We sell pool equipment to owners of private pools and want our own rechargeable pool cleaning robot.
It should crawl over the floor, walls and waterline by itself, and one person should be able to look after it.

1. Pools: up to 3 m deep and 150 m² a charge, with 3.5 hours of cleaning on a charge.
2. Supply: 24 V nominal, 130 W rated input, IP68. It must charge from our existing charger: 29.4 V, 4 A, with two contacts for 3 mm pins, 15 mm apart.
3. The machine that works under water must also be sold for supply from a 24 V mains box at the poolside, with no change to the machine itself.
4. The owner must be able to stop it and read its state while it works, without reaching down into the water.
5. Filtering: 16 m³/h, particles down to 0.1 mm held back, and room for at least 2.5 litres of debris. The owner empties it by hand, without tools and without turning the machine over.
6. The underwater machine must fit our storage bay, 480 mm wide, 450 mm long and 430 mm high, ready for use.
7. Total mass at most 11 kg. The lifting point must carry 160 N, the machine coming out full of water.
8. It lives in chlorinated or salt water and stands in the sun.
9. Volume: 20,000 a year. Factory cost: at most 230 euros, battery included, charger excluded.
10. The maker is a plastics moulder with an assembly line. It can't mould two materials in one shot, and it assembles by hand with screwdrivers and small presses. Motors and cells are bought.

## Design

**What the pool asks**

1. Load cases. At 3 m the water presses with 0.3 bar. The heaviest drive case is the machine clear of the water on a shallow step, with its water still inside: 160 N at a friction of 0.7 is 112 N. On a 46 mm roller radius that is 5.2 N m, or 2.6 N m a side. The lift is 160 N at the grip.

**Where the battery goes**

2. The battery floats in a pod on a 3.4 m tether. The alternative is to carry it in the crawler. Even on its thinnest side, the pack needs 74 mm plus two 3.5 mm walls. That stretches the crawler from 407 to 488 mm, over the 450 allowed, and the mains version would carry an empty chamber. The pod also puts button, lights and charging port at the surface.

3. The pack is 7S4P, 24 V and 20 Ah, which suits the 29.4 V charger. Its 21700 cells hold 5 Ah each; 18650 cells of 3.2 Ah would make 12.8 Ah, which lasts only 2.4 hours at rated load. The round can is 130 mm deep and displaces about π × 0.095² × 0.130 m = 3.7 litres against a pod of about 3.2 kg, so it floats. At 106 mm the pack would still fit, but the can would displace only 3.0 litres.

**One stream for suction and grip**

4. One propeller in the deck draws water through two floor inlets and two filters and throws it upward. The jet presses the crawler to floor or wall. A separate thruster would need another motor and another sealed shaft. The propeller has 50 mm pitch at 3,000 rpm, so 2.5 m/s without slip. Through an annulus of 31 cm² that is 28 m³/h, and 16 m³/h asks for 57 % of it.

5. The jet's reaction is ρQ²/A = 1000 × 0.00444² / 0.0031 = 6.4 N. Floats trim the flooded crawler to an estimated 4 N in water. On a wall it then needs a friction of about 0.63, less whatever the suction under the belly adds. That is thin, so the traction rings are open-cell PVA foam, which soaks full and grips wet tile.

**Turning four half rollers**

6. Front and rear rollers are split in the middle, and each side drives its own halves, so the machine steers by the difference. Four gear motors, one for each half roller, would add two at 420 g and two more sealed shafts. That is more than the mass reserve of 0.4 kg, and works against the 230 euros. Two motors with a toothed belt a side win.

7. Each motor gives 3 N m at 60 rpm. Pulleys of 20 and 24 teeth make that 3.6 N m at 50 rpm, against the 2.6 needed. Travel is 50 × π × 0.092 = 14.5 m/min.

8. The belt pulls with 3 / 0.0159 = 189 N. It acts 24 mm outside the outer of two 6803 bearings that stand 16 mm apart. The outer bearing carries 189 × 40 / 16 = about 475 N before slack-side tension, and half as much again at the 4.5 N m peak; its life is to be tested. Two idlers on eccentrics take up 5 mm of belt.

9. The motors lie on one line across the machine. With shafts, pulleys and covers this makes 416 mm, and 428 mm over the small side rollers that meet the wall along the waterline.

**Keeping the water out**

10. The crawler's motors and electronics sit in one PC-ABS box, whose lid squeezes an O-ring from 3 to 2.3 mm. The hull around it floods. As a strip 61 mm wide and 3 mm thick, the box floor sees 0.75 × 0.03 × 61² / 3² = 9 MPa.

11. Each shaft leaves through two greased twin-lip seals. The pump's seals sit in an aluminium housing that also leads the motor's heat into the water.

12. The tether's pull ends at a crimped ferrule under the deck's gland. Below it, one slack turn of 25 mm radius runs to the plug, so the plug carries no pull and the deck can be lifted while plugged in.

**Emptying and lifting**

13. A basket stands on each side of the motor box, under its own lid. Each holds about 2.1 litres (62 × 242 × 42 mm below, 75 × 245 × 81 mm above). The mesh is 70 µm. Rubber flaps shut the inlets when the pump stops.

14. The handle is two welded ASA shells. With 160 N in the middle of a 374 mm span, the moment is 15 N m. The hollow 22 × 26 mm grip, with its bevelled edges, has a section modulus of about 1,100 mm³, so it sees about 14 MPa. A rubber ring brakes each pivot.

**Making 20,000 a year**

- Injection moulded: hull, deck, lids, covers, baskets, pulleys, motor box and pod. Draft is 1° on walls and 0.6° on bosses. The two ends are alike, so lids, baskets, hubs and covers share moulds.
- Material: ASA for covers, deck and pod frame in the sun; ABS for the chassis and inner structure; acetal for bushes, pulleys and idlers; PC for lids.
- With no two-material moulding, the TPU bumpers are bonded into beds in the covers, and flaps and scrapers have rubber plugs pulled through holes.
- The motor box's bearing and seal seats are bored in line after moulding.
- Roller tubes, traction rings and axles are sawn; floats, film and pads die-cut; motor brackets stamped; charging pins cold-headed.
- Output shafts are turned from 316 stainless and ground where bearings and seals run.
- Bought: motors, cells, belts, bearings, seals, glands, sockets, stainless screws and the hook for a pool pole.

**Order of assembly and service**

1. Build the pump into the motor box's lid. Set the gear motors in the box, press in the output shafts, then tighten the brackets, so that the shafts line the motors up. Press in the seals last.
2. Fit the board and close the box.
3. Fit flaps and scrapers to the chassis, then the motor box and baskets.
4. Build the deck with duct, tether, lids and handle. Plug in the tether and set the deck on.
5. Screw on one side plate, thread the half rollers on their axles, and add the other plate. Only then screw down the motor box, which the plates have centred.
6. Fit and tension the belts, then the drive covers, floats and upper housings.
7. Close the battery can with 16 screws and clamp it between the pod's shells.

For service, four screws open each belt drive. The deck lifts after the upper housings and four deck screws are off.

**Check against the brief**

- 3 m and IP68: to be tested. The lip seals are wearing parts.
- 150 m² a charge: to be tested. 14.5 m/min × 0.336 m is 4.9 m²/min, so one pass takes 31 minutes, but the steering decides how much is covered.
- Walls and waterline: to be tested; grip has little margin. Each 0.1 litre out of the water adds 1 N, so trim and jet must first be worked out for the waterline.
- 3.5 hours: not shown. At continuous rated load 24 V × 20 Ah / 130 W gives a new pack 3.7 hours. That leaves only 5 % for ageing and the cut-off at 21 V; how much less ordinary cleaning draws is to be tested, and if it isn't enough, the pack must grow.
- 24 V, 130 W: not shown at the 5.4 A of rated load. The pump takes 75 W, and the 55 W left must give 2 × 19 W at the drive shafts; that 69 % efficiency has to be confirmed. With both drives stalled it briefly draws 7.3 A.
- Charger: met in voltage (7 × 4.2 V) and with 3 mm pins 15 mm apart; whether its plug fits the keyed 26 × 16 mm port must be asked of the buyer.
- Mains version: open. The crawler needs no change, but the extension cable isn't in the model yet and has to be sized for voltage drop. The tether unplugs at the pod, but its 3.4 m don't reach the poolside from everywhere in the pool; the mains box must speak the same data link.
- Stop and state from the surface: met while the pod floats within reach, by its button and lights. There is no separate emergency stop. When the pod drifts out of reach, the owner draws it in by its hand slot, with a hook for a telescopic pool pole that is to come in the box (not in the model yet). In a pool 7 m wide the pod is at most 3.5 m from an edge, which leaves 1.3 m of a 4.8 m pole in the hand; the reach in the widest pool is to be tested. Missed with that pole in a pool of 10 by 15 m, which is also 150 m²: there the pod can float 5 m from the nearest edge, and the owner needs a longer pole, which stays open with the buyer.
- 16 m³/h: to be tested. About a tenth is expected to leak in at the hull's seams, since the lids have no gaskets.
- 0.1 mm particles: missed. The mesh is 70 µm, but each filter cover has two 3 mm air holes, the inlet sleeves have 0.15 mm or more of play on their risers, and water leaks in at the seams and the deck's two 4 mm bleed holes. The holes need valves that shut once the air is out, the sleeves seals, the lids gaskets and the hull's other seams sealing strips. The model that follows has none of these, and it can't be released without them. The room for them in ledges and seams and the pull of the latches have to be worked out; what still leaks, and whether the latches hold against the gaskets, is to be tested.
- 2.5 litres: met, with about 4 litres gross.
- Emptying: met, by hand from above; the handle must first be stood up.
- Storage bay: met, at 428 × 407 × 388 mm in 480 × 450 × 430 mm. The tether's bend guard ends at 330 mm, and the tether arches 58 mm above it.
- 11 kg: to be weighed. The pieces add up to an estimated 10.6 kg, which leaves 0.4 kg for the cables and the hull's seals. The tether alone has π × 0.006² × 3.4 m = 0.38 litres; if it is about as heavy as water, it takes nearly all of that, and other pieces must get lighter.
- 160 N lift: to be tested. The grip sees 14 MPa, but welds, hubs and pivots are not worked out.
- Chlorine, salt and sun: to be tested. The chassis' end panels and the outlet duct's grille are ABS and stand in the sun, so both parts need ASA.
- 230 euros: not costed. Two drive motors instead of four, shared moulds and a single motor box serve it; the larger cells, the hook and the hull's seals work against it.
- Maker: open. Screwdrivers and small presses can't weld the handle and hinge arms; a welder must be agreed, and assembly timed for 20,000 a year.

design.py (build123d, millimetres) builds the pieces and their assembly, and ends with product, the parts list, where each made piece names the folder of its shop programs. Its other words: bodies: what moves as one, the first standing still; joins: how the copies of a body hold; joints: a tree, each at 0 in the pose drawn; after: joints that move first; holds_by: the pair that keeps a setting, or hand, or load; stops: copies that meet at the end of a range; couples: gears, screws, belts and cables; rolls: how it runs on the floor; cables: drawn only; order: each copy with the way it comes from, and how far; show: about six seconds of the product at work; comes_out: pulls right out; along: threaded on before the wire is fixed; limbs: a latch, tab or flap that bends as part of its piece; yearly: how many are made in a year; spec: the ratings, loads, sizes and flows of such a product; drives: what moves each axis. Part 1 of 3:

FILE: design.py
"""Rechargeable pool cleaning robot: a crawler with two split brush rollers, tethered to a floating battery pod."""

import functools
import math

from build123d import *

# x runs along the rollers, the front is -y. The crawler is the same front and back, left and right.

# Mouldings
WALL = 3  # chassis, deck, side plates, pod can
SHELL = 2.5  # covers, lids, handle, pod frame
DRAFT = 1  # walls, degrees
FINE = 0.6  # bosses, ribs and bores, degrees
GAP = 0.3  # between mouldings
PILOT = {2.9: 2.3, 3.5: 2.8, 4.2: 3.3}  # holes for thread-forming screws
CLEAR = {2.9: 3.4, 3.5: 4.2, 4.2: 4.9}
BOSS = {2.9: 6.5, 3.5: 7.5, 4.2: 8.5}
RELIEF_W, RELIEF_H = 10, 0.8  # room for the stub of a neighbour's gate

# Body: each end is one profile swung about an upright axis, so that it bows forward in the middle
BODY_X = 162  # half width at the waist
WAIST_Z = 100  # deck meets chassis
DECK_Z = 228.5
BOW_Y = 340  # the bow's axis, behind the middle
NOSE_Y = 180
PROFILE = [(-20, 80, 0), (NOSE_Y + 0.4, 80, 0), (179.2, 150, 60), (171, 183, 50), (150, 213.5, 12), (100, 222, 300), (36, DECK_Z, 30), (-20, DECK_Z, 0)]  # y, z, radius
SHOULDER_R = 6
PANEL = [(108, WAIST_Z - 1, 0), (93, 138, 7)]  # black panel in the grey frame: x, z, radius
PANEL_GAP = 0.15
STRIP_Y = 47.5  # half width of the deck between the lids
LID_EDGE = [(113, 165.5, 8), (130, 184, 40), (143, 212, 10), (161, 240, 0)]  # x, z, radius
LID_GAP = 0.4
OPENING_Y, LID_LAP, LID_PLAY, REBATE_T = 51, 3.5, 0.05, 4.4  # each lid lies on a ledge all round, and the suction draws it tight
SILL = [(165, 167.75), (180, 162.5)]  # y, z of the bevel past which a lid's foot swings
EAR_Y, EAR_Z, EAR_ROOM = 75, 218.5, 2.5  # finger ears of the lids, and the room that they swing through
SCOOP_X, SCOOP_Y, SCOOP_Z = 151, 80, 203
OUTLET_D, OUTLET_Z, CONE_D = 69, 220, 84
TETHER_X, LAMP_X, LAMP_D = -71, 78, 38
GLAND_Z = DECK_Z + 2.5
REDUCER_D, REDUCER_FLANGE = 32, 42  # M32 x 1.5, so that the tether's plug passes the deck
SOCKET_HOLE = 20.4  # for an M20 x 1.5 panel socket
BLEED_D, BLEED_R, BLEED_ANGLES = 4, 39.5, (-100, -80)  # holes in the outlet's cone that let the air out

# Lid hinges and latches
HINGE_X, HINGE_Y, HINGE_Z = 40, 168, 150
HINGE_W, HINGE_R, HINGE_T, PIN_D = 20, 18, 5, 3
HINGE_LAND = [(-1, 19), (3.2, 32)]  # where the arm is welded to the lid, inward and upward from the pin
LUG_W, PIN_L, CLIP_D, CLIP_T = 4.4, 32, 2.3, 0.6
LATCH_X, LATCH_Y, LATCH_W, LATCH_Z, BARB = 120, OPENING_Y + 0.6, 14, 208, 2.6
LATCH_ROOT, LATCH_BEND, LID_SWING = 222, 7, 93
FLANGE_Y, FLANGE_W = OPENING_Y - 1.4, 2.4  # under the deck, along each lid's inner edge
AIR_SLOT_X, AIR_SLOT_W = 100, 10  # a slot in each flange lets the air pass; it lies beyond the lamp, where the deck bends least

# Chassis
FLOOR_Z = 16
TUB_Y = 108
INLET_Y, INLET_L, INLET_W, RISER_H = 78.5, 180, 25, 12
DRAIN_Y = 23
LEAD_IN, GUIDE_X = 3, 114  # the baskets' flared mouths, and the ribs that steer them onto the risers
SCRAPER_Y, SCRAPER_L, SCRAPER_PLUGS = 46, 280, [42 * k for k in range(-3, 4)]
SCRAPER_SECTION = [(-6, 0), (-5.9, -0.8), (-3, -SHELL), (6, -SHELL), (7, -12), (8.4, -12), (9, 0)]
FLAP_L, FLAP_W, FLAP_T = 180, 30, 1.5
SLOT_L, SLOT_W, SLOT_Y = 168, 15, 4  # the slot that a flap shuts, from the flap's middle
DRAIN_BAYS, DRAIN_BAR = 10, 2  # bars keep a drain flap from being sucked in
PLUG_X, PLUG_Y, PLUG_D = (-76, -38, 0, 38, 76), -10, 4
FLAP_ROOT, INLET_LIFT, DRAIN_LIFT = -6, 40, 25  # where a flap bends, and by how many degrees

# Rollers
ROLLER_Y, ROLLER_R = 157, 46
ROLLER_END, RING_W = 168, 42
TUBE_D, TUBE_WALL, CAP_T = 56, 2, 2
SLEEVE_T, SLEEVE_START = 2.6, 0.5
SLEEVE_BORE, RING_BORE = 53.6, 54  # stretched over the tube, the fins stand 0.4 proud of the rings
FIN_ROWS, FINS, FIN_GAP = 18, 6, 3
AXLE_D, AXLE_L, AXLE_PLAY, END_PLAY = 8, 395, 0.8, 0.6
JOURNAL_D, HEX_AF = 17, 14
BUSH_X, BUSH_D, BUSH_FLANGE, BUSH_BARB, BUSH_SLIT = 159, 22, 2, 0.4, 2.6
SIDE_ROLLER_X, SIDE_ROLLER_Y, SIDE_ROLLER_Z = 204, 66, 25.5
SIDE_ROLLER_D, SIDE_ROLLER_L, SIDE_ROLLER_RIBS, SIDE_PIN_L, EYE_W = 20, 28, 5, 40, 5.5

# Side drives; stations are x
SEAT_X = 172.5  # outer face of the side plate
RIM_X, FACE_X = 198, 208  # the covers' chamfer runs between these
COVER_RIM = [(100, 20.5, 60), (143, 8, 32), (188, 8, 32), (188, 51.5, 32), (150, 106, 6)]  # y, z, radius
COVER_FACE = [(114, 36, 40), (145, 24, 14), (167, 24, 14), (167, 46, 16), (127, 104.5, 4)]
COVER_SCREWS = [(-113, 94), (-82, 54), (82, 54), (113, 94)]
WELL_X, WELL_D = 193, 10
BUMPER = [(130, -2, 0), (210, -2, 0), (210, 73, 0), (160, 57, 10), (147, 44, 10), (139, 28, 30)]  # rubber corners: y, z, radius
BUMPER_X, BUMPER_PROUD, BUMPER_SUNK, BUMPER_FLARE = 177, 0.5, 1, 3
AIR_HOLES, AIR_D = [(y, 98.8) for y in (-130, -60, 60, 130)], 5  # these let the air out of the covers
LABEL_Y, LABEL_Z, LABEL_W, LABEL_H, LABEL_T = -2, 68, 96, 50, 0.2
TUB_SCREWS = [(-85, 84), (-50, 44), (50, 44), (85, 84)]
DECK_SCREWS = [(-70, 120), (70, 120)]
DRIVE_Z = 80
SEAT_D = 28  # boss round each bush
PITCH, BELT_W, BELT_BACK, BELT_LAND = 5, 15, 1.17, 0.57  # HTD 5M belt
BELT_TOOTH = [(0.58, 1.94), (1.44, 0.97), (1.8, 0)]
DRIVE_TEETH, ROLLER_TEETH = 20, 24
PULLEY_X, PULLEY_W, FLANGE_T = 174, 17.5, 2
BELT_TEETH = 155
IDLER_Y, IDLER_Z, IDLER_D, POST_D = 34, 81, 28, 13.6
ECCENTRIC_D, ECCENTRIC_AF, THROW, THROW_ANGLE = 20, 22, 1.25, -30  # the idlers' eccentrics take up 5 mm of belt, and are drawn half way
SPLINE_TEETH, SPLINE_H, SPLINE_L, SPIGOT_D = 24, 0.7, 3.5, 10  # at the end of each post

# Upper housings
HOUSING_RIM = [(148, 122, 4), (148, 174, 8), (107, 210, 8), (56, 214, 8)]  # y, z, radius
HOUSING_FACE = [(125.5, 124, 3), (125.5, 166, 8), (95, 196, 8), (60, 198, 8)]
NOTCH_RIM, NOTCH_FACE = (0, 158, 24), (0, 135, 34)
BAND_X, BAND_Y, BAND_Z, BAND_R = 203, 141, 106.5, 18
HOUSING_SCREWS = [(-80, 176), (80, 176)]
HOUSING_SEAT, HOUSING_WELL = 175, 7.4
REACH_X, REACH_Y, REACH_W = 173.5, 73, 22  # notches that let a finger under the lids' ears
FLOAT_X, FLOAT_T, FLOAT_HOLE = 196, 11, 11.2  # two layers a side, inward from here
FLOAT_EDGE, FLOAT_NOTCH = [(144, 126, 3), (144, 172, 5), (105, 206, 5), (57, 210, 5)], (0, 152, 26)

# Handle; s runs from the pivot to the grip
PIVOT_Z, HANDLE_LEAN, HANDLE_SWING = 192, 40, [-16, 22]  # its swing, from the side housings to a stop just short of the tether's guard
STOP_W, STOP_R, STOP_L = 4, (13.5, 19.5), 3  # the tooth on each hub that meets that stop
HUB_X, HUB_D = 164, 42
LEG_X, LEG_S, HANDLE_T = 176, 21.2, 26
HANDLE_OUTER = [(RIM_X, LEG_S, 4), (RIM_X, 72, 28), (104, 113, 30)]  # x, s, radius
HANDLE_INNER = [(98, 91, 15), (LEG_X, 64, 10), (LEG_X, LEG_S, 4)]
GRIP_HOLES, GRIP_S = (-78, 0, 78), 101
TONGUE_X, TONGUE_W, NECK_T = 180, 14, 11
PIVOT_X, PIVOT_D, PIVOT_L, PIVOT_PAD, HUB_PLAY = 161, 16, 19, 4.3, 0.1
CAP_BORE, HUB_KEY = 34.4, 2  # the hub's mouth and its key
CAP_LEDGE, CAP_FINGER, CAP_BARB, FINGER_W = 16, 12, 0.5, 7  # the cap's two fingers snap under ledges so far from the axis and so deep
CAP_D, CAP_TAIL, CAP_TAIL_W = 36, 37, 10

# Motor box
BOX_X, BOX_Y, BOX_R, BOX_WALL = 138, 30.5, 10, 3.5  # inside, at the rim
BOX_Z, BOX_RIM, BOX_TOP = 55, 109, 131.5
BOX_FLANGE = 17  # its width beyond the inside
GROOVE_IN, GROOVE_W, GROOVE_H, CORD_D, SQUEEZED = 2.5, 4, 4, 3, 2.3
BOX_SCREWS = [(sx * x, sy * y) for x, y in ((40, 43.5), (112, 43.5), (150.8, 23.5)) for sx in (1, -1) for sy in (1, -1)]
POST_Y, FOOT_X = 23, 108
BOX_FEET = [(sx * FOOT_X, sy * POST_Y) for sx in (1, -1) for sy in (1, -1)]
BOARD_X, BOARD_L, BOARD_W, BOARD_Z = 81, 102, 56, 105
BOARD_POSTS = [(x, sy * POST_Y) for x in (36, FOOT_X) for sy in (1, -1)]
POWER_PLUG, MOTOR_PLUG, PLUG_PITCH = (-41, 3.5), (4, 22.5), 3.96  # on the board: first pin of the tether's plug, middle of the left motor's
GEAR_X, GEAR_D, GEAR_L, GEAR_PCD, GEAR_PILOT, GEAR_CLEAR = 117, 36, 39.5, 28, 22, 3.3
BRACKET_T, BRACKET_W, BRACKET_TOP, BRACKET_FOOT = 1.2, 48, 18, 18
BRACKET_HOLE_X, BRACKET_HOLE_Y = 12, 18
SADDLE_X = 45
SHAFT_X, SOCKET_D, SOCKET_L, SET_SCREWS = 121, 8, 17, (6, 12.5)
STUB_D, STUB_FLAT, STUB_L, STUB_THREAD = 12, 4, 19, 11
NECK_D, SHOULDER_D, SEAL_LEAD = 16.6, 19.5, (0.8, 2.2)  # the shaft's socket end, its collar between the bearings, its cone for the seals
BEARING_X, BEARING_SPAN, BEARING_D, BEARING_W, BEARING_SEAT = 140.5, 16, 26, 5, 25.94  # two 6803 a shaft
SEAL_X, SEAL_D, SEAL_W, NOSE_D = 162, 28, 5, 34  # two seals a shaft, in a nose that also centres the side plate
BOX_SOCKET_X = -81
TOWER_X, TOWER_Y, TOWER_Z = 42, 29, 170
PUMP_Z, PUMP_D, PUMP_L, PUMP_SHAFT, PUMP_SEAL, PUMP_SEAL_W = 156, 54, 56, 8, 22, 7
COOLER_FOOT, COOLER_D, COOLER_BORE, COOLER_STEP, COOLER_L = 38, 32, 16, 8.5, 21  # the pump's seal housing
PUMP_PILOT, COOLER_PLAY, COOLER_SPIGOT = 22, 0.08, 4  # and its centring on the motor
PUMP_SCREWS = [(sx * 31, sy * 16) for sx in (1, -1) for sy in (1, -1)]
PROP_Z, PROP_D, PROP_L, PROP_PITCH, BLADES, BLADE_ARC = 186, 61, 20, 50, 3, 80
PROP_BORE, PROP_FLAT = 6, 2
DUCT_Z, DUCT_EAR_R, DUCT_EAR_Z = 188, 50, 208
CELL_PITCH, GRILLE_BAR, GRILLE_H = 12.7, 1.4, 5
GUIDE_D, GUIDE_Z, GUIDE_L = 8, 112, 114

# Filter baskets, y from the inlet and z from the chassis floor
BASKET_X, BASKET_IN, BASKET_LOW, BASKET_OUT = 125, -24.8, 24.8, 61.5
BASKET_H, BASKET_STEP, BASKET_WALL, SLEEVE_H = 161, 84, 2, 22
WINDOWS, WINDOW_W, WINDOW_PITCH, WINDOW_H, WINDOW_Z = 5, 40, 45, 54, (58, 119)
MESH_T, MESH_LAP = 0.3, 4
LEDGE_X, LEDGE_Y, LEDGE_W = BASKET_X + 7, 8, 44
RIB_OUT, LIP_X, LIP_T, LIP_H = 2, 72, 1.6, 9.5
CLASP_X, CLASP_W, CLASP_Z, CLASP_H, CLASP_OUT = 90, 18, 13, 5, 1.6  # barbs for the cover, so far under the rim
TAB_W, TAB_H, FIN_H, COVER_FIT = 30, 17, 39.1, 0.1

# Pod; its face is z = 0, its hand slot toward +y
POD_AT, POD_TURN, POD_LEAN, POD_ROLL = (-360, -200, 142.4), 34, 27.7, 14.5
POD_EDGE = [(121, -117, 30), (143.5, -55, 270), (143.5, 88, 280), (91, 169, 12)]  # x, y, radius
POD_TOP, POD_FOOT = (0, 188, 330), (0, -165, 260)
HAND_SLOT, HAND_SLOT_FOOT = [(101, 109, 13), (63, 162, 22)], (0, 134, 220)
POD_T, POD_DRAIN_Y = 26, 15
POD_SCREWS = [(sx * 104, sy * 88.5) for sx in (1, -1) for sy in (1, -1)]
GRIP_SCREWS = [(-45, 168.5), (45, 168.5)]
DISC_D, DISC_GAP, KEY_W, KEY_Y = 209, 0.6, 2.6, 118
FILM_W, FILM_R, FILM_T = 123, 10, 0.5
BUTTON_AT, BUTTON_D = (0, 15), 20
SKIRT_SQUEEZE = 1.2
GREEN_LIGHTS, BLUE_LIGHT, LIGHT_D = [(-27, -3), (-27, -15.5), (-27, -28), (0, -3), (0, -15.5)], (26, -28), 8
PORT_Y, PORT_L, PORT_W, PORT_DEEP, PORT_PINS = -82, 26, 16, 8, (-7.5, 7.5)
CONTACT_D, CONTACT_L, COLLAR_D, COLLAR_T, STUD_L, STUD_PLAIN = 3, 5.6, 7.6, 1.4, 9, 2.5
CAN_R, CAN_Z, CAN_DEEP, CAN_FLANGE_R, CAN_SCREW_R, CAN_SCREWS = 92.5, -16, 130, 111, 106, 16  # deeper than the battery needs, so that the pod floats
SOCKET_Y, SOCKET_WELL, SOCKET_WELL_H = 67.5, 38, 16  # a ribbed well takes the tether's pull into the can's wall
VENT_Z, VENT_D, VENT_HOLE, VENT_T = -7.6, 7.6, 2.5, 0.3  # above the waterline
PACK_RIB_X, PACK_RIB_Y = 52, 20
PANEL_L, PANEL_W, PANEL_Y, PANEL_Z = 96, 84, -2, -12.6  # board
PANEL_POSTS = [(sx * 43, PANEL_Y + sy * 37) for sx in (1, -1) for sy in (1, -1)] + [(0, 32)]
BATTERY_PLUG, CHARGER_PLUG, TETHER_PLUG = (12, -28), (-10, -28), (20, 28)  # their first pins on the board
CELL_D, CELL_L, CELL_STEP, SERIES, PARALLEL = 21.2, 70, 22, 7, 4  # 21700 cells
PACK_H, PAD_X, PAD_W, PAD_L, PAD_T = 74, 60, 18, 70, 4

# Tether, 3.4 m; its slack lies coiled behind the pod
TETHER_D, TETHER_TOP, TETHER_BEND, TETHER_FALL = 12, 330, 52, 143
COIL_AT, COIL_R, COIL_QUARTERS = (-570, 95), 95, 15
PLUG_END, SHORT_PLUG_END, CUPS_L = 58, 42, 15  # where its plugs end, on the pod and on the motor box, and their sockets' cups
GLAND_L, FERRULE_D, FERRULE_L = 10, 16, 6  # a ferrule under the deck's gland takes the pull when the crawler is hauled in
SHEATH_D, LOOP_R, LOOP_PITCH = 7, 25, 18  # below the ferrule the foam is stripped, and the inner sheath makes one slack turn to the plug

UP = (Align.CENTER, Align.CENTER, Align.MIN)
DOWN = (Align.CENTER, Align.CENTER, Align.MAX)
CUT = Mode.SUBTRACT


def lean(depth, angle=DRAFT):
    """What a drafted wall gives way over a depth."""
    return abs(depth) * math.tan(math.radians(angle))


def polar(r, degrees):
    return r * math.cos(math.radians(degrees)), r * math.sin(math.radians(degrees))


def both(half, first=None, last=None):
    """The corners of a symmetric outline from those of its right half, and the ones on its middle line."""
    return [c for c in (first, *half, last) if c] + [(-x, y, r) for x, y, r in half[::-1]]


def oblong(x0, x1, y0, y1, r=0):
    return [(x0, y0, r), (x1, y0, r), (x1, y1, r), (x0, y1, r)]


def centred(length, width, r=0):
    return oblong(-length / 2, length / 2, -width / 2, width / 2, r)


def outline(corners, inset=0, z=0):
    """A closed wire through corners (x, y, radius), anticlockwise, moved inward by inset."""
    points, runs = [Vector(x, y, z) for x, y, _ in corners], []
    for k, (here, (_, _, r)) in enumerate(zip(points, corners)):
        come, go = (here - points[k - 1]).normalized(), (points[(k + 1) % len(points)] - here).normalized()
        turn = math.atan2(come.cross(go).Z, come.dot(go))
        inward = Vector(0, 0, 1).cross(come + go).normalized()
        here, side = here + inward * (inset / math.cos(turn / 2)), math.copysign(1, turn)
        r = r and max(r - side * inset, 0.4)
        reach = r * math.tan(abs(turn) / 2)
        runs.append((here - come * reach, here + inward * (side * r * (1 / math.cos(turn / 2) - 1)), here + go * reach))
    edges = []
    for k, (start, crown, end) in enumerate(runs):
        if (end - start).length > 1e-6:
            edges.append(Edge.make_three_point_arc(start, crown, end))
        edges.append(Edge.make_line(end, runs[(k + 1) % len(runs)][0]))
    return Wire(edges)


def layered(*levels):
    """A solid through outlines (corners, z, inset), straight from each to the next."""
    rims = [outline(corners, inset, z) for corners, z, inset in levels]
    faces = [Face(rims[0]), Face(rims[-1])]
    for low, high in zip(rims, rims[1:]):
        for a, b in zip(low.edges(), high.edges()):
            flat = a.geom_type == GeomType.LINE and (a % 0).cross(b % 0).length < 1e-9
            faces.append(Face(Wire.make_polygon([a @ 0, a @ 1, b @ 1, b @ 0])) if flat else Shell.make_loft([Wire([a]), Wire([b])], ruled=True).face())
    return Solid(Shell(faces))


def drafted(corners, start, end, inset=0, angle=DRAFT):
    """An outline drawn from start to end along z; it narrows on the way, or widens if the angle is negative."""
    return layered((corners, start, inset), (corners, end, inset + lean(end - start, angle)))


def peg(d, tip, root, angle=FINE):
    """A boss, or the core pin of a hole: d at its tip, wider at its root."""
    way = Plane((0, 0, tip), z_dir=(0, 0, root - tip), x_dir=(1, 0, 0))
    return Solid.make_cone(d / 2, d / 2 + lean(root - tip, angle), abs(root - tip), way)


def pilot(screw, mouth, tip):
    """The cored hole for a thread-forming screw; it narrows from its mouth."""
    return peg(PILOT[screw] - 2 * lean(tip - mouth, FINE), tip, mouth)


def rod(d, start, end):
    return Solid.make_cylinder(d / 2, abs(end - start), Plane.XY.offset(min(start, end)))


def slab(x0, x1, y0, y1, z0, z1):
    return Solid.make_box(abs(x1 - x0), abs(y1 - y0), abs(z1 - z0), Plane((min(x0, x1), min(y0, y1), min(z0, z1))))


def turned(*points):
    """The solid of revolution about z of a profile of (radius, z)."""
    return Solid.revolve(Face(Wire.make_polygon([(r, 0, z) for r, z in points])), 360, Axis.Z)


def ring(outer, inner, root, tip):
    """A round wall with draft on both sides; the diameters hold at its root."""
    give = lean(tip - root, FINE)
    return turned((inner / 2, root), (outer / 2, root), (outer / 2 - give, tip), (inner / 2 + give, tip))


def across(corners, y0, y1, inset=0):
    """A front view's outline (x, z, radius), drawn along y."""
    return Solid.extrude(Plane.XZ.offset(-y0) * Face(outline(corners, inset)), (0, y1 - y0, 0))


def bowed(corners, inset=0):
    """A side view's outline (y, z, radius) swung about the bow's axis; it faces the front."""
    section = Plane((0, 0, 0), x_dir=(0, -1, 0), z_dir=(-1, 0, 0)) * Face(outline(corners, inset))
    axis = Axis((0, BOW_Y, 0), (0, 0, 1))
    return Solid.revolve(section.rotate(axis, -35), 70, axis)


ENDS = (Rot(Z=0), Rot(Z=180))  # front and rear; right and left
SIDES = [end * Plane.YZ.location for end in ENDS]  # on these, x runs along the crawler, y up and z outward


def on_sides(spots, x=0):
    return [side * Pos(u, v, x) for side in SIDES for u, v in spots]


@functools.cache
def skin(inset=0):
    """The body's outer shape, or what lies so far inside it."""
    with BuildPart() as body:
        add(bowed(PROFILE, inset))
        add(slab(-200, 200, -200, 0, 0, 300), mode=Mode.INTERSECT)
        mirror(about=Plane.XZ)
        add(across(both([(BODY_X - inset, WAIST_Z, 0), (BODY_X - inset - lean(140), WAIST_Z + 140, 0)]), -250, 250), mode=Mode.INTERSECT)
        sides = body.faces().filter_by(GeomType.PLANE).filter_by(lambda face: abs(face.normal_at().X) > 0.99)
        fillet([e for face in sides for e in face.edges() if e.center().Z > WAIST_Z + 1], SHOULDER_R - inset)
    return body.part


def footprint(inset, z):
    """The body's outline at the waist."""
    with BuildSketch(Plane.XY.offset(z)) as plan:
        Rectangle(2 * (BODY_X - inset), 500)
        for side in (1, -1):
            with Locations((0, side * BOW_Y)):
                Circle(BOW_Y + NOSE_Y - inset, mode=Mode.INTERSECT)
        fillet(plan.vertices(), max(SHOULDER_R - inset, 1))
    return plan.sketch


# Chassis and deck

TUB = centred(2 * BODY_X, 2 * TUB_Y, 8)
PLATE_X = SEAT_X - WALL


def shaft_slot():
    """The U in the chassis' side through which the motor box's nose is lowered; a collar on the side plate shuts it."""
    width, flare = NOSE_D + 1.5, lean(WAIST_Z + 10 - DRIVE_Z, 3)
    return both([(width / 2, DRIVE_Z - width / 2, width / 2 - 1), (width / 2 + flare, WAIST_Z + 10, 0)])


def flap_holes(z0, z1, bays=1):
    """The slot under a flap and the holes for its plugs."""
    step = (SLOT_L + DRAIN_BAR) / bays
    slots = [Pos((k - (bays - 1) / 2) * step, SLOT_Y) * drafted(centred(step - DRAIN_BAR, SLOT_W, 3), z0, z1) for k in range(bays)]
    return Compound([*slots, *(Pos(x, PLUG_Y) * rod(PLUG_D, z0, z1) for x in PLUG_X)])


def inlet_bore():
    return drafted(centred(INLET_L, INLET_W, 4), FLOOR_Z, FLOOR_Z + WALL + RISER_H, 2.2)


def tub_room():
    return drafted(TUB, WAIST_Z, FLOOR_Z + WALL, WALL)


def foot_well():
    return peg(WELL_D, BOX_Z - WALL, FLOOR_Z)


def basket_guide():
    """A sloping rib; x points away from the basket."""
    return across([(0, 0, 0), (12, 0, 0), (11.5, 34, 0), (10, 34, 0), (0.3, 14, 0)], -2, 2) & drafted(centred(40, 2.4), 0, 36, angle=FINE)


def make_chassis():
    floor, inlet, off = FLOOR_Z + WALL, centred(INLET_L, INLET_W, 4), 0.8 - lean(BASKET_H)
    with BuildPart() as chassis:
        add(drafted(TUB, WAIST_Z, FLOOR_Z))
        extrude(footprint(0, WAIST_Z), amount=-WALL)  # shelves over the rollers
        with Locations(on_sides(TUB_SCREWS)):
            add(peg(BOSS[4.2], PLATE_X, BODY_X - 2))
        add(tub_room(), mode=CUT)
        with BuildPart():  # lips that locate the deck
            extrude(footprint(WALL + GAP, WAIST_Z), amount=3)
            extrude(footprint(WALL + GAP + 2, WAIST_Z), amount=3, mode=CUT)
            Box(400, 2 * TUB_Y + 4, 400, mode=CUT)
            Box(2 * PANEL[0][0] + 6, 400, 400, mode=CUT)
        with BuildPart(*ENDS):  # black panels, front and rear
            add(bowed([(NOSE_Y - 3.6, WAIST_Z, 0), (NOSE_Y, WAIST_Z, 0), (NOSE_Y - 0.7, 140, 0), (NOSE_Y - 3.1, 140, 0)]))
            add(across(both(PANEL), -200, 0), mode=Mode.INTERSECT)
        with Locations(ENDS):
            with Locations((0, INLET_Y)):
                add(layered((inlet, floor, 0), (inlet, floor + RISER_H - 1.5, lean(RISER_H)), (inlet, floor + RISER_H, 1.5)))
                add(inlet_bore(), mode=CUT)
            with Locations((0, DRAIN_Y)):
                add(flap_holes(FLOOR_Z, floor, DRAIN_BAYS), mode=CUT)
            with Locations([(x, SCRAPER_Y) for x in SCRAPER_PLUGS]):
                add(rod(PLUG_D, FLOOR_Z, floor), mode=CUT)
            with Locations([Pos(0, INLET_Y, floor) * end * Pos(BASKET_X + off) for end in ENDS]):
                add(basket_guide())
            with Locations([Pos(side * GUIDE_X, INLET_Y + BASKET_IN - off, floor) * Rot(Z=-90) for side in (1, -1)]):
                add(basket_guide())
        with Locations(BOX_FEET):  # towers under the motor box
            add(peg(WELL_D + 2 * SHELL, BOX_Z, floor))
            add(foot_well(), mode=CUT)
            add(rod(CLEAR[4.2], BOX_Z - WALL, BOX_Z), mode=CUT)
        with Locations(SIDES):
            add(drafted(shaft_slot(), BODY_X - 5, BODY_X + 1, angle=0), mode=CUT)
        with Locations(on_sides(TUB_SCREWS)):
            add(pilot(4.2, PLATE_X, BODY_X - 6), mode=CUT)
    return chassis.part


def lid_plan(grown):
    """The front lid with its ears, as a solid through the deck."""
    return across(both(LID_EDGE), -200, grown - GAP - STRIP_Y, -grown) + slab(-170, 170, -EAR_Y - EAR_ROOM - grown, grown - GAP - STRIP_Y, EAR_Z - grown, 240)


def over_sill(x0, x1):
    (y0, z0), (y1, z1) = SILL
    return bowed([(y0, z0, 0), (y1, z1, 0), (y1, z0 + 4, 0), (y0, z0 + 4, 0)]) & slab(x0, x1, -200, 0, 0, 240)


ARM_GAPS = [(side * HINGE_X - HINGE_W / 2 - LUG_W - 2, side * HINGE_X + HINGE_W / 2 + LUG_W + 2) for side in (1, -1)]  # in the ledge


def lid_openings():
    """What is cut from the deck for each lid: a rebate, the opening inside its ledge, and two gaps for the hinge arms."""
    foot = LID_EDGE[0][0] - 4
    with BuildPart() as opening:
        add([lid_plan(GAP), over_sill(-foot, foot)])
        add(skin(SHELL + LID_PLAY), mode=CUT)
        add(across(both(LID_EDGE), -200, -OPENING_Y, LID_LAP))
        add([over_sill(*gap) for gap in ARM_GAPS])
        mirror(about=Plane.XZ)
    return opening.part


def ledge_backing():
    """The deck is thicker round each lid's rebate."""
    with BuildPart() as backing:
        add(lid_plan(GAP + SHELL))
        add(skin(REBATE_T), mode=CUT)
        add([slab(*gap, -200, -150, HINGE_Z, SILL[0][1] + 3) for gap in ARM_GAPS], mode=CUT)
        mirror(about=Plane.XZ)
    return backing.part


def scoops(grown=0):
    """The finger recesses under the lids' ears."""
    plan = oblong(SCOOP_X, 180, STRIP_Y, SCOOP_Y, 3)
    one = drafted(plan, SCOOP_Z - grown, 240, -grown, -DRAFT)
    return Compound([end * part for end in ENDS for part in (one, one.mirror(Plane.YZ))])


def outlet_cone(grown=0):
    return turned((0, OUTLET_Z - grown), (OUTLET_D / 2 + grown / 2, OUTLET_Z - grown), (CONE_D / 2 + 1.4 * grown, DECK_Z), (0, DECK_Z))


LUG_X = [side * (HINGE_X + way * (HINGE_W / 2 + GAP + LUG_W / 2)) for side in (1, -1) for way in (1, -1)]
DUCT_EARS = [polar(DUCT_EAR_R, 45 + 90 * k) for k in range(4)]


def eye_slot(way, width, reach):
    """Half of a lug's pin hole along x, open toward +z or -z, so that the two halves of a mould form it."""
    r, flare = PIN_D / 2 + 0.1, lean(reach + PIN_D / 2, 3)
    section = [(-r, -r, r - 0.05), (r, -r, r - 0.05), (r + flare / 3, reach, 0), (-r - flare / 3, reach, 0)]
    front_view = [(-0.05, -r - 0.1, 0), (width / 2 + 0.05, -r - 0.1, 0), (width / 2 + flare, reach, 0), (-flare, reach, 0)]
    return Rot(Y=90 - 90 * way) * ((Plane.YZ.location * drafted(section, -width, width, angle=0)) & across(front_view, -width, width))


def pin_slot(x, way):
    """The half that lies away from the hinge arm is open upward."""
    return Pos(x, -HINGE_Y, HINGE_Z) * Rot(Z=0 if x > math.copysign(HINGE_X, x) else 180) * eye_slot(way, LUG_W, 18)


def hinge_lug(x):
    half, give = LUG_W / 2, lean(15, FINE)
    side_view = [(-HINGE_Y - 7.5, HINGE_Z - 4.2, 0), (-HINGE_Y + 4, HINGE_Z - 4.2, 2), (-HINGE_Y + 4.4, HINGE_Z, 0), (-HINGE_Y + 4, HINGE_Z + 4.2, 2), (-HINGE_Y - 2, HINGE_Z + 4.2, 0), (-HINGE_Y - 3, HINGE_Z + 14, 0), (-HINGE_Y - 7.5, HINGE_Z + 14, 0)]
    front_view = both([(half - give, HINGE_Z - 15, 0), (half, HINGE_Z, 0), (half - give, HINGE_Z + 15, 0)])
    return Pos(x) * ((Plane.YZ.location * drafted(side_view, -half, half, angle=0)) & across(front_view, -200, 0))


@functools.cache
def deck_room():
    with BuildPart() as room:
        add(skin(WALL))
        add(scoops(WALL), mode=CUT)
        add(outlet_cone(WALL), mode=CUT)
        add(ledge_backing(), mode=CUT)
    return room.part


def hub_seat(side):
    """A ring that a hub of the handle runs on, and the rib that stops its tooth; y points to the grip when the handle is raised."""
    root, tip, half = BODY_X - 3, HUB_X - HUB_PLAY, STOP_W / 2
    with BuildPart() as seat:
        add([ring(HUB_D + 3, HUB_D - 2, root, tip), drafted(oblong(0, half + 3.5, 8, HUB_D / 2), tip, root, angle=-FINE)])
        add(drafted(oblong(-15, half, 0, 30), tip, root, angle=FINE), mode=CUT)  # the tooth comes in through this gap
        add(rod(PIVOT_D + 5, root, tip))
        if side > 0:
            mirror(about=Plane.YZ, mode=Mode.REPLACE)
    return Pos(0, 0, PIVOT_Z) * Rot(X=90 - HANDLE_LEAN + HANDLE_SWING[1]) * Rot(Y=90 * side) * seat.part


def make_deck():
    pad_x = PIVOT_X - PIVOT_PAD
    with BuildPart() as deck:
        add(skin())
        with BuildPart():  # bosses on the outside
            with Locations(on_sides(DECK_SCREWS)):
                add(peg(BOSS[4.2], PLATE_X, BODY_X - 2))
            with Locations(on_sides(HOUSING_SCREWS)):
                add(peg(BOSS[3.5], HOUSING_SEAT, BODY_X - 3))
            add([hub_seat(side) for side in (1, -1)])
        with BuildPart(mode=CUT):  # the room inside
            add(deck_room())
            with BuildPart(mode=CUT):  # what stands in it
                with Locations([(0, way * FLANGE_Y) for way in (1, -1)]):
                    for x0, x1 in ((-170, AIR_SLOT_X - AIR_SLOT_W / 2), (AIR_SLOT_X + AIR_SLOT_W / 2, 170)):  # flanges for the latches; they stiffen the deck past the gland and the outlet
                        add(drafted(oblong(x0, x1, -FLANGE_W / 2, FLANGE_W / 2), 230, LATCH_Z, angle=FINE))
                with Locations(ENDS):
                    add([hinge_lug(x) for x in LUG_X])
                with Locations(DUCT_EARS):
                    add(peg(BOSS[3.5], DUCT_EAR_Z, DECK_Z))
                with Locations(on_sides([(0, PIVOT_Z)])):  # flat seats for the pivots' washers
                    add(drafted(oblong(-8, 8, -8, 24, 4), pad_x, BODY_X, angle=-30))
        with BuildPart(mode=CUT):  # openings
            add([lid_openings(), scoops(), outlet_cone(), rod(OUTLET_D, OUTLET_Z - WALL, OUTLET_Z)])
            with Locations(ENDS):
                add(across(both(PANEL), -200, -150, -PANEL_GAP))
                add([pin_slot(x, way) for x in LUG_X for way in (1, -1)])
            with Locations((TETHER_X, 0)):
                add(rod(REDUCER_D + 0.4, OUTLET_Z, DECK_Z))
            with Locations([polar(BLEED_R, angle) for angle in BLEED_ANGLES]):
                add(peg(BLEED_D, OUTLET_Z - WALL, DECK_Z))
            with Locations((LAMP_X, 0)):
                add(rod(LAMP_D + 0.2, OUTLET_Z, DECK_Z))
            with Locations(DUCT_EARS):
                add(pilot(3.5, DUCT_EAR_Z, DECK_Z - WALL))
            for places, screw, mouth in ((DECK_SCREWS, 4.2, PLATE_X), (HOUSING_SCREWS, 3.5, HOUSING_SEAT)):
                with Locations(on_sides(places)):
                    add(pilot(screw, mouth, pad_x - 1))
            with Locations(on_sides([(0, PIVOT_Z)])):
                add([rod(5.5, pad_x - 1, HUB_X), rod(PIVOT_D + 0.2, PIVOT_X, HUB_X)])
    return deck.part


LATCH_FRONT = both([(LATCH_W / 2 - 1, LATCH_Z - 7, 0), (LATCH_W / 2 + 2.5, 260, 0)])


def latch_tongue():
    """A springy tongue under the lid's inner edge; its barb clicks under the deck's flange, and its back slopes at 45 degrees."""
    back, root = -LATCH_Y, LATCH_Z + 0.6
    side_view = [(back - 1, LATCH_Z - 6, 0), (back + GAP, LATCH_Z - 6, 0), (back + GAP + BARB, root - BARB - 0.7, 0), (back + GAP + BARB, root - BARB, 0), (back + GAP, root, 0), (back, 224, 0), (back - 1.9, 224, 0)]
    return (Plane.YZ.location * drafted(side_view, -LATCH_W, LATCH_W, angle=0)) & across(LATCH_FRONT, -100, 0)


def hinge_land():
    """The flat that a hinge arm is welded to, between two cheeks that locate it."""
    (u0, v0), (u1, v1) = HINGE_LAND
    half, low, high = HINGE_W / 2 + 0.05, HINGE_Z + v0, HINGE_Z + v1 + 8
    side_view = [(-HINGE_Y - 5, low, 0), (-HINGE_Y + u0, low, 0), (-HINGE_Y + u1, HINGE_Z + v1, 0), (-HINGE_Y + u1 + 0.2, high, 0), (-HINGE_Y - 5, high, 0)]
    with BuildPart() as land:
        add(Plane.YZ.location * drafted([(y + 1.5, z, r) for y, z, r in side_view], -HINGE_W, HINGE_W, angle=0))
        add(across(both([(half + 1.3, low, 0), (half + 1.6, high, 0)]), -200, 0), mode=Mode.INTERSECT)
        add(across(both([(half + 0.25, low, 0), (half, high, 0)]), -200, 0), mode=CUT)
        add(Plane.YZ.location * drafted(side_view, -half - 0.5, half + 0.5, angle=0))
    return land.part


def make_lid():
    """In the crawler's frame, as the front lid."""
    with BuildPart() as lid:
        add(skin())
        with BuildPart(mode=CUT):
            add(skin(SHELL))
            with Locations([(side * HINGE_X, 0) for side in (1, -1)]):
                add(hinge_land(), mode=CUT)
        with BuildPart(mode=Mode.INTERSECT):
            add(across(both(LID_EDGE), -200, -STRIP_Y - LID_GAP))
            add(slab(-170, 170, -EAR_Y, -STRIP_Y - LID_GAP, EAR_Z, 240))
        with Locations([(side * LATCH_X, 0) for side in (1, -1)]):
            add(latch_tongue())
    return lid.part


def make_hinge_arm():
    """A swan neck that swings the lid clear of the frame; x points inward, y up, z along the pin."""
    (u0, v0), (u1, v1) = HINGE_LAND
    outer, top = HINGE_R + HINGE_T, 1.2  # the top of its leg meets the frame and stops the open lid
    with BuildPart() as arm:
        with BuildSketch():
            with BuildLine():
                Polyline((0, -3.4), (outer, top - HINGE_T), (outer, top))
                RadiusArc((outer, top), (u0 + HINGE_T + 1, outer - 0.5), -outer)
                Polyline((u0 + HINGE_T + 1, outer - 0.5), (u1 + 3, v1 - 1), (u1, v1), (u0, v0), (u0, HINGE_R))
                RadiusArc((u0, HINGE_R), (HINGE_R, top), HINGE_R)
                Polyline((HINGE_R, top), (0, top), (0, -3.4))
            make_face()
            Circle(3.6)
        extrude(amount=HINGE_W / 2, taper=FINE)
        add(peg(PIN_D + 0.15, 0, HINGE_W / 2), mode=CUT)
        mirror(about=Plane.XY)
    return arm.part


def grille_cells():
    spots = [(CELL_PITCH * (i + j / 2), CELL_PITCH * j * math.sqrt(3) / 2) for i in range(-3, 4) for j in range(-3, 4)]
    return [spot for spot in spots if math.hypot(*spot) < OUTLET_D / 2]


def duct_bore():
    r = OUTLET_D / 2 - SHELL
    return turned((0, DUCT_Z), (r + 1.1, DUCT_Z), (r + 0.3, DUCT_Z + 2), (r - 0.1, OUTLET_Z), (0, OUTLET_Z))


def make_outlet_duct():
    """The propeller's duct with the honeycomb grille."""
    r, foot = OUTLET_D / 2, DUCT_EAR_Z - WALL
    cell = [(*polar((CELL_PITCH - GRILLE_BAR) / math.sqrt(3), 30 + 60 * k), 0) for k in range(6)]
    with BuildPart() as duct:
        add(turned((0, DUCT_Z), (r - 0.1, DUCT_Z), (r + 0.1, foot), (r - 0.2, OUTLET_Z), (0, OUTLET_Z)))
        with BuildSketch(Plane.XY.offset(foot)):
            with PolarLocations(DUCT_EAR_R - 10, 4, 45):
                SlotCenterToCenter(20, 10)
            with Locations(DUCT_EARS):
                Circle(CLEAR[3.5] / 2, mode=CUT)
        extrude(amount=WALL)
        with BuildPart(mode=CUT):
            add(slab(-r, r, -r, r, DUCT_Z, OUTLET_Z - GRILLE_H))
            with Locations(grille_cells()):
                add(drafted(cell, OUTLET_Z - GRILLE_H, OUTLET_Z))
            add(duct_bore(), mode=Mode.INTERSECT)
    return duct.part


def make_lamp_cap():
    """Opal window of the status lamp; z = 0 is the deck's underside."""
    with BuildPart() as cap:
        add(peg(LAMP_D - 0.2, 10, 0))
        fillet(cap.edges().sort_by(Axis.Z)[-1], 4)
        Cylinder(LAMP_D / 2 + 3, 2, align=DOWN)
        with BuildPart(mode=CUT) as room:
            add(peg(LAMP_D - 4.4, 8, -2))
            fillet(room.edges().sort_by(Axis.Z)[-1], 2)
        add(ring(GUIDE_D + 5, GUIDE_D + 2, 8, -2))  # steadies the light guide
    return cap.part


def make_light_guide():
    """Leads the light of the board's lamp to the cap."""
    with BuildPart() as guide:
        Cylinder(GUIDE_D / 2, GUIDE_L, align=UP)
    return guide.part


def pull_plug():
    """A rubber stud that is pulled through a hole in a wall; it points to -z."""
    r = PLUG_D / 2
    return turned((0, 0), (r, 0), (r, -WALL), (r + 0.6, -WALL), (r + 0.6, -WALL - 0.5), (r - 0.8, -WALL - 3), (0, -WALL - 3))


def make_flap():
    """Inlet and drain valve, held by five plugs; z = 0 is its seat."""
    with BuildPart() as flap:
        with BuildSketch():
            RectangleRounded(FLAP_L, FLAP_W, 3)
        extrude(amount=FLAP_T)
        with Locations([(x, PLUG_Y) for x in PLUG_X]):
            add(pull_plug())
    return flap.part


def make_scraper():
    """Rubber lip behind each inlet, held by plugs so that nothing hard hangs under the belly; z = 0 is the chassis' underside."""
    with BuildPart() as scraper:
        with BuildSketch(Plane.YZ):
            Polygon(*SCRAPER_SECTION, align=None)
        extrude(amount=SCRAPER_L / 2, both=True)
        add(drafted(centred(SCRAPER_L, 40), 0, -20), mode=Mode.INTERSECT)
        with Locations([Pos(x) * Rot(X=180) for x in SCRAPER_PLUGS]):
            add(pull_plug())
    return scraper.part


# Sides: x along the crawler, y up, z outward from the crawler's middle

ROLLER_AXES = [(side * ROLLER_Y, ROLLER_R) for side in (-1, 1)]
POSTS = [(side * IDLER_Y, IDLER_Z) for side in (-1, 1)]
THROWS = [180 - THROW_ANGLE, THROW_ANGLE]
IDLER_AXES = [(y + polar(THROW, angle)[0], z + polar(THROW, angle)[1]) for (y, z), angle in zip(POSTS, THROWS)]
DRIVE_AXIS = (0, DRIVE_Z)
PULLEY_END, POST_END = PULLEY_X + PULLEY_W + FLANGE_T, PULLEY_X + PULLEY_W + 0.5
SPLINE_END, SPIGOT_END = POST_END + SPLINE_L, FACE_X - SHELL - 2


def spline(play=0):
    """The fine teeth that hold an eccentric at its setting."""
    return [(*polar(SPIGOT_D / 2 + 0.5 + play + SPLINE_H * (k % 2), 180 * k / SPLINE_TEETH), 0) for k in range(2 * SPLINE_TEETH)]


def post_bore():
    step = POST_END - WALL
    return peg(POST_D - 5, step, PLATE_X) + peg(SPIGOT_D - 4.5, SPIGOT_END, step)


def hull_side(play):
    """All that lies inward of the sides of chassis and deck, which lean away from the waist."""
    waist, give = BODY_X + play, lean(60)
    side_view = [(WAIST_Z - 60, 150, 0), (WAIST_Z + 60, 150, 0), (WAIST_Z + 60, waist - give, 0), (WAIST_Z, waist, 0), (WAIST_Z - 60, waist - give, 0)]
    return Plane.YZ.location * drafted(side_view, -60, 60, angle=0)


def make_side_plate():
    """Ties chassis and deck together and carries the belt drive."""
    collar, seat = centred(NOSE_D + 13, NOSE_D + 13, 4), NOSE_D / 2 + 0.12
    with BuildPart() as plate:
        with BuildSketch(Plane.XY.offset(PLATE_X)):
            add(Face(outline(both(COVER_RIM))))
            add(Face(outline(oblong(-90, 90, 90, 130, 10))))
        extrude(amount=WALL)
        add(drafted(both(COVER_RIM), SEAT_X, SEAT_X + 2.5, SHELL + GAP))  # lip inside the cover
        add(drafted(both(COVER_RIM), SEAT_X, SEAT_X + 2.5, SHELL + GAP + 1.6, -DRAFT), mode=CUT)
        with Locations((0, COVER_RIM[-1][1] - 0.3)):  # relief for the cover's gate
            add(drafted(centred(RELIEF_W, 4.6), SEAT_X, SEAT_X - RELIEF_H, angle=10), mode=CUT)
        with Locations(ROLLER_AXES):
            add(peg(SEAT_D, BUSH_X, PLATE_X))
            add(peg(BUSH_D - 0.3, SEAT_X, BUSH_X), mode=CUT)
        with BuildPart(Pos(DRIVE_AXIS)):  # a collar butts on the hull all round the chassis' slot
            add(drafted(collar, PLATE_X, BODY_X - 1))
            add(drafted(collar, PLATE_X, BODY_X - 1, 2.2, -DRAFT), mode=CUT)
        add(hull_side(0.1), mode=CUT)
        with Locations(DRIVE_AXIS):  # the motor box's nose centres the plate
            add(turned((0, PLATE_X), (seat + 0.8, PLATE_X), (seat, PLATE_X + 0.8), (seat, SEAT_X), (0, SEAT_X)), mode=CUT)
        with Locations(POSTS):  # the cover steadies their spigots
            add([peg(POST_D, POST_END - 0.2, SEAT_X), drafted(spline(), POST_END - 0.2, SPLINE_END, angle=FINE)])
            add(turned((0, SPLINE_END), (SPIGOT_D / 2, SPLINE_END), (SPIGOT_D / 2 - 0.08, SPIGOT_END - 1), (SPIGOT_D / 2 - 0.8, SPIGOT_END), (0, SPIGOT_END)))
            add(post_bore(), mode=CUT)
        with Locations(AIR_HOLES):
            add(rod(AIR_D, PLATE_X, SEAT_X), mode=CUT)
        with Locations(COVER_SCREWS):
            add(peg(BOSS[4.2], WELL_X - WALL, SEAT_X))
            add(pilot(4.2, WELL_X - WALL, SEAT_X), mode=CUT)
        with Locations([*TUB_SCREWS, *DECK_SCREWS]):
            add(rod(CLEAR[4.2], PLATE_X, SEAT_X), mode=CUT)
    return plate.part


def cover_shape(inset=0):
    rim = both(COVER_RIM)
    return layered((rim, SEAT_X, inset), (rim, RIM_X - 0.6 * inset, inset + lean(RIM_X - SEAT_X)), (both(COVER_FACE), FACE_X - inset, inset))


def cover_room():
    return cover_shape(SHELL)


def roller_window():
    half = SIDE_ROLLER_L / 2 + 0.5
    return drafted(oblong(-half, half, 0, SIDE_ROLLER_Z + SIDE_ROLLER_D / 2 + 1), SIDE_ROLLER_X - SIDE_ROLLER_D / 2 - 0.8, FACE_X + 1, angle=-FINE)


ROLLER_EYES = [Pos(side * SIDE_ROLLER_Y, SIDE_ROLLER_Z, SIDE_ROLLER_X) * Rot(Z=turn) * Pos((EYE_W - SIDE_PIN_L) / 2) for side in (1, -1) for turn in (0, 180)]


def roller_lug():
    """One of the two eyes that a side roller's pin turns in; the roller lies toward +x."""
    side_view = both([(4.4, -7, 0), (4.1, FACE_X - SIDE_ROLLER_X, 3.2)])
    return (Plane.YZ.location * drafted(side_view, -EYE_W, EYE_W, angle=0)) & drafted(centred(EYE_W, 12), -7, 5, angle=FINE)


def make_drive_cover():
    inside = FACE_X - SHELL
    with BuildPart() as cover:
        add(cover_shape())
        with BuildPart(mode=CUT):  # beds of the bumpers
            add(drafted(BUMPER, BUMPER_X - 0.2, FACE_X + 1, -0.2, -BUMPER_FLARE))
            mirror(about=Plane.YZ)
            add(cover_shape(BUMPER_SUNK), mode=CUT)
        with Locations(ROLLER_EYES):
            add(roller_lug())
        with BuildPart(mode=CUT):
            add(cover_room())
            with Locations(COVER_SCREWS):
                add(peg(WELL_D + 3.8, WELL_X - WALL, FACE_X), mode=CUT)
            with Locations(ROLLER_AXES):  # end stops of the axles and pulleys
                add([peg(AXLE_D + 5, PULLEY_END + END_PLAY, FACE_X), ring(24, 20, FACE_X, PULLEY_END + END_PLAY)], mode=CUT)
                add(peg(AXLE_D + 0.8, AXLE_L / 2 + AXLE_PLAY, PULLEY_X))
                add(peg(AXLE_D - 3, inside, AXLE_L / 2))
            with Locations(POSTS):  # these take the posts' spigots and keep the eccentrics in their teeth
                add(peg(SPIGOT_D + 4.4, SPLINE_END + GAP, FACE_X), mode=CUT)
                add(peg(SPIGOT_D + 0.1, inside, SPLINE_END))
        with Locations(COVER_SCREWS):
            add(peg(WELL_D - 0.3, WELL_X, FACE_X), mode=CUT)
            add(rod(CLEAR[4.2], WELL_X - WALL, WELL_X), mode=CUT)
        with Locations([(side * SIDE_ROLLER_Y, 0) for side in (1, -1)]):
            add(roller_window(), mode=CUT)
        with Locations(ROLLER_EYES):
            add([eye_slot(way, EYE_W, 10) for way in (1, -1)], mode=CUT)
    return cover.part


def make_bumper(hand):
    """A rubber cap on one lower corner of a drive cover."""
    with BuildPart() as bumper:
        add(cover_shape(-BUMPER_PROUD))
        add(drafted(BUMPER, BUMPER_X, FACE_X + 1, angle=-BUMPER_FLARE), mode=Mode.INTERSECT)
        add(cover_shape(BUMPER_SUNK), mode=CUT)
        if hand < 0:
            mirror(about=Plane.YZ, mode=Mode.REPLACE)
    return bumper.part


def make_right_bumper():
    return make_bumper(1)


def make_left_bumper():
    return make_bumper(-1)


def make_label():
    with BuildPart() as label:
        with BuildSketch():
            RectangleRounded(LABEL_W, LABEL_H, 1)
        extrude(amount=LABEL_T)
    return label.part


def band(inset, top):
    """The recessed band under an upper housing."""
    plan = both([(BAND_Y + lean(60), 140, 0), (BAND_Y, BAND_X, BAND_R)])
    shape = Plane.XZ.offset(-top).location * drafted(plan, 0, top - BAND_Z + 2, inset, 0)
    return shape & drafted(oblong(-200, 200, BAND_Z, 200), 150, 220, inset, FINE)


def beside_body(more=0):
    """All that lies inward of the upper housing's rim, which follows the deck's side."""
    return Pos(0, WAIST_Z, BODY_X + GAP + more) * Rot(X=-DRAFT) * slab(-300, 300, -200, 300, -100, 0)


def housing_shape(inset=0):
    rim, face = both(HOUSING_RIM, last=NOTCH_RIM), both(HOUSING_FACE, last=NOTCH_FACE)
    return layered((rim, BODY_X - 4, inset - lean(RIM_X - BODY_X + 4)), (rim, RIM_X - 0.6 * inset, inset), (face, FACE_X - inset, inset))


@functools.cache
def housing_room():
    return housing_shape(SHELL) + band(SHELL, HOUSING_RIM[0][1] + 8)


def finger_notches():
    return [Pos(side * REACH_Y) * drafted(oblong(-REACH_W / 2, REACH_W / 2, SCOOP_Z, DECK_Z), REACH_X, 150, angle=-3) for side in (1, -1)]


def make_upper_housing():
    with BuildPart() as housing:
        add(housing_shape())
        add(band(0, HOUSING_RIM[0][1] + 5))
        with BuildPart(mode=CUT):
            add(housing_room())
            with Locations(HOUSING_SCREWS):
                add(peg(HOUSING_WELL + 4, HOUSING_SEAT, FACE_X), mode=CUT)
        add(beside_body(), mode=CUT)
        add(drafted(oblong(-130, 130, 90, BAND_Z + 4), 150, SEAT_X + 1), mode=CUT)  # passage for the side plate
        add(finger_notches(), mode=CUT)
        with Locations(HOUSING_SCREWS):
            add(peg(HOUSING_WELL, HOUSING_SEAT + SHELL, FACE_X), mode=CUT)
            add(rod(CLEAR[3.5], HOUSING_SEAT, FACE_X), mode=CUT)
    return housing.part


FLOAT = both(FLOAT_EDGE, last=FLOAT_NOTCH)

def make_float():
    """Closed-cell foam that trims the crawler, pushed over the housing's screw wells."""
    with BuildPart() as foam:
        with BuildSketch():
            add(Face(outline(FLOAT)))
            with Locations(HOUSING_SCREWS):
                Circle(FLOAT_HOLE / 2, mode=CUT)
        extrude(amount=FLOAT_T)
    return foam.part


def make_side_roller():
    """Ribbed roller that meets the wall when the crawler slides along the waterline; z along its pin."""
    half, step = SIDE_ROLLER_L / 2, (SIDE_ROLLER_L - 4) / SIDE_ROLLER_RIBS
    r, root = SIDE_ROLLER_D / 2, SIDE_ROLLER_D / 2 - 2.5
    ribs = [(radius, 2 - half + step * (k + share)) for k in range(SIDE_ROLLER_RIBS) for radius, share in ((root, 0.12), (r, 0.25), (r, 0.75), (root, 0.88))]
    with BuildPart() as roller:
        add(turned((0, -half), (root - 0.5, -half), *ribs, (root - 0.5, half), (0, half)))
        for way in (1, -1):  # cored from both ends
            add(turned((3.4, 1.2 * way), (5.6, 1.2 * way), (5.8, half * way), (3.2, half * way)), mode=CUT)
            add(peg(PIN_D - 0.05, 0, half * way), mode=CUT)
    return roller.part


# Rollers and belt drive: z along the axis, outward from the crawler's middle

TUBE_START, TUBE_END = GAP + CAP_T, ROLLER_END - CAP_T
TUBE_BORE = TUBE_D - 2 * TUBE_WALL
WEB_X = BUSH_X - BUSH_FLANGE - END_PLAY  # the hub's thrust face


def make_roller_tube():
    with BuildPart() as tube:
        Cylinder(TUBE_D / 2, TUBE_END - TUBE_START, align=UP)
        Cylinder(TUBE_BORE / 2, TUBE_END - TUBE_START, align=UP, mode=CUT)
    return tube.part


def make_traction_ring():
    """Open-cell PVA foam; it soaks full and grips wet tiles."""
    with BuildPart() as tyre:
        Cylinder(ROLLER_R, RING_W, align=UP)
        Cylinder(RING_BORE / 2, RING_W, align=UP, mode=CUT)
    return tyre.part


def make_brush_sleeve():
    length, root = ROLLER_END - RING_W - SLEEVE_START, TUBE_D / 2 + SLEEVE_T
    step, tip = (length + FIN_GAP) / FINS, ROLLER_R - 0.1
    with BuildPart() as sleeve:
        Cylinder(root, length, align=UP)
        with BuildSketch(*[Plane.XY.offset(k * step) for k in range(FINS)]):
            with PolarLocations(0, FIN_ROWS):
                Polygon((root - 1, -1.4), (tip, -0.5), (tip, 0.5), (root - 1, 1.4), align=None)
        extrude(amount=step - FIN_GAP)
        Cylinder(SLEEVE_BORE / 2, length, align=UP, mode=CUT)
    return sleeve.part


def hexagon(flats):
    return [(*polar(flats / math.sqrt(3), 60 * k), 0.6) for k in range(6)]


def make_roller_hub():
    """Outer end plug of a half roller, with its journal and the hexagon for its pulley."""
    r, start = TUBE_BORE / 2, WEB_X - WALL
    with BuildPart() as hub:
        add(turned((0, start), (r - 0.8, start), (r - 0.2, start + 0.6), (r - 0.04, TUBE_END), (TUBE_D / 2, TUBE_END), (TUBE_D / 2, ROLLER_END), (r - SHELL, ROLLER_END), (r - SHELL - 0.2, WEB_X), (0, WEB_X)))
        add(peg(JOURNAL_D - 0.05, PULLEY_X, WEB_X))
        add(drafted(hexagon(HEX_AF), PULLEY_X, PULLEY_END - 0.5, angle=FINE))
        add(turned((0, start), (AXLE_D / 2 + 0.6, start), (AXLE_D / 2 + 0.12, start + 1.5), (AXLE_D / 2 + 0.52, PULLEY_END), (0, PULLEY_END)), mode=CUT)
        with PolarLocations(19, 3):  # flood holes
            add(rod(6, start, WEB_X), mode=CUT)
    return hub.part


def make_roller_plug():
    """Inner end plug of a half roller; it runs on the axle."""
    r, end = TUBE_BORE / 2, TUBE_START + 12
    with BuildPart() as plug:
        add(turned((0, GAP), (TUBE_D / 2, GAP), (TUBE_D / 2, TUBE_START), (r - 0.04, TUBE_START), (r - 0.18, end - 0.6), (r - 0.7, end), (r - 2, end), (r - 2.2, TUBE_START), (0, TUBE_START)))
        add(peg(AXLE_D + 4.5, end, TUBE_START))
        add(turned((0, GAP), (AXLE_D / 2 + 0.6, GAP), (AXLE_D / 2 + 0.12, GAP + 1), (AXLE_D / 2 + 0.27, end), (0, end)), mode=CUT)
        with PolarLocations(15, 3):  # flood holes
            add(rod(8, GAP, TUBE_START), mode=CUT)
    return plug.part


def make_axle():
    """Keeps the two halves of a roller in line."""
    with BuildPart() as axle:
        Cylinder(AXLE_D / 2, AXLE_L)
    return axle.part


def bush_slit():
    return drafted(oblong(-BUSH_SLIT / 2, BUSH_SLIT / 2, -SEAT_D / 2 - 1, -JOURNAL_D / 2 + 1), SEAT_X + 1, BUSH_X - BUSH_FLANGE, angle=-FINE)


def make_bush():
    """A clip bearing for a roller's journal; its slit closes while the barb passes the side plate."""
    start, give = BUSH_X - BUSH_FLANGE, lean(SEAT_X - BUSH_X, FINE)
    bore, r, end = JOURNAL_D / 2 + 0.12, BUSH_D / 2 - 0.17, SEAT_X + 1
    barb = [(r, SEAT_X + 0.15), (r + BUSH_BARB, SEAT_X + 0.15), (r + BUSH_BARB, SEAT_X + 0.4), (r - 0.2, end)]
    with BuildPart() as bush:
        add(turned((bore + 0.6, start), (SEAT_D / 2 - 0.5, start), (SEAT_D / 2 - 0.5, BUSH_X), (r + give, BUSH_X), *barb, (bore, end), (bore + give + 0.02, start + 0.5)))
        add(bush_slit(), mode=CUT)
    return bush.part


def pitch_radius(teeth):
    return teeth * PITCH / (2 * math.pi)


def toothed(teeth):
    """The flanged blank of an HTD 5M pulley, with its grooves."""
    r, top = pitch_radius(teeth) - BELT_LAND, PULLEY_X + PULLEY_W
    groove = [(r - 2.1, -1.3, 1.2), (r + 1, -1.9, 0), (r + 1, 1.9, 0), (r - 2.1, 1.3, 1.2)]
    with BuildPart() as wheel:
        add(peg(2 * (r - lean(PULLEY_W, FINE)), PULLEY_X, top))
        with PolarLocations(0, teeth):
            add(drafted(groove, top, PULLEY_X, angle=-FINE), mode=CUT)
        add(rod(2 * r + 5, top, PULLEY_END))
    return wheel.part


def d_bore(d, flat, start, end):
    """A hole with one flat, toward +x; it has its size at start and widens toward end."""
    return peg(d, start, end) & drafted(oblong(-d, flat, -d, d), start, end, angle=-FINE)


def make_roller_pulley():
    with BuildPart() as pulley:
        add(toothed(ROLLER_TEETH))
        add(ring(27.6, 20.6, PULLEY_X, PULLEY_END - WALL), mode=CUT)
        add(drafted(hexagon(HEX_AF + 0.2), PULLEY_X, PULLEY_END, angle=FINE), mode=CUT)
    return pulley.part


def make_drive_pulley():
    with BuildPart() as pulley:
        add(toothed(DRIVE_TEETH))
        add(ring(22.4, 17.4, PULLEY_X, PULLEY_END - WALL), mode=CUT)
        add(d_bore(STUB_D + 0.1, STUB_FLAT + 0.05, PULLEY_END, PULLEY_X), mode=CUT)
    return pulley.part
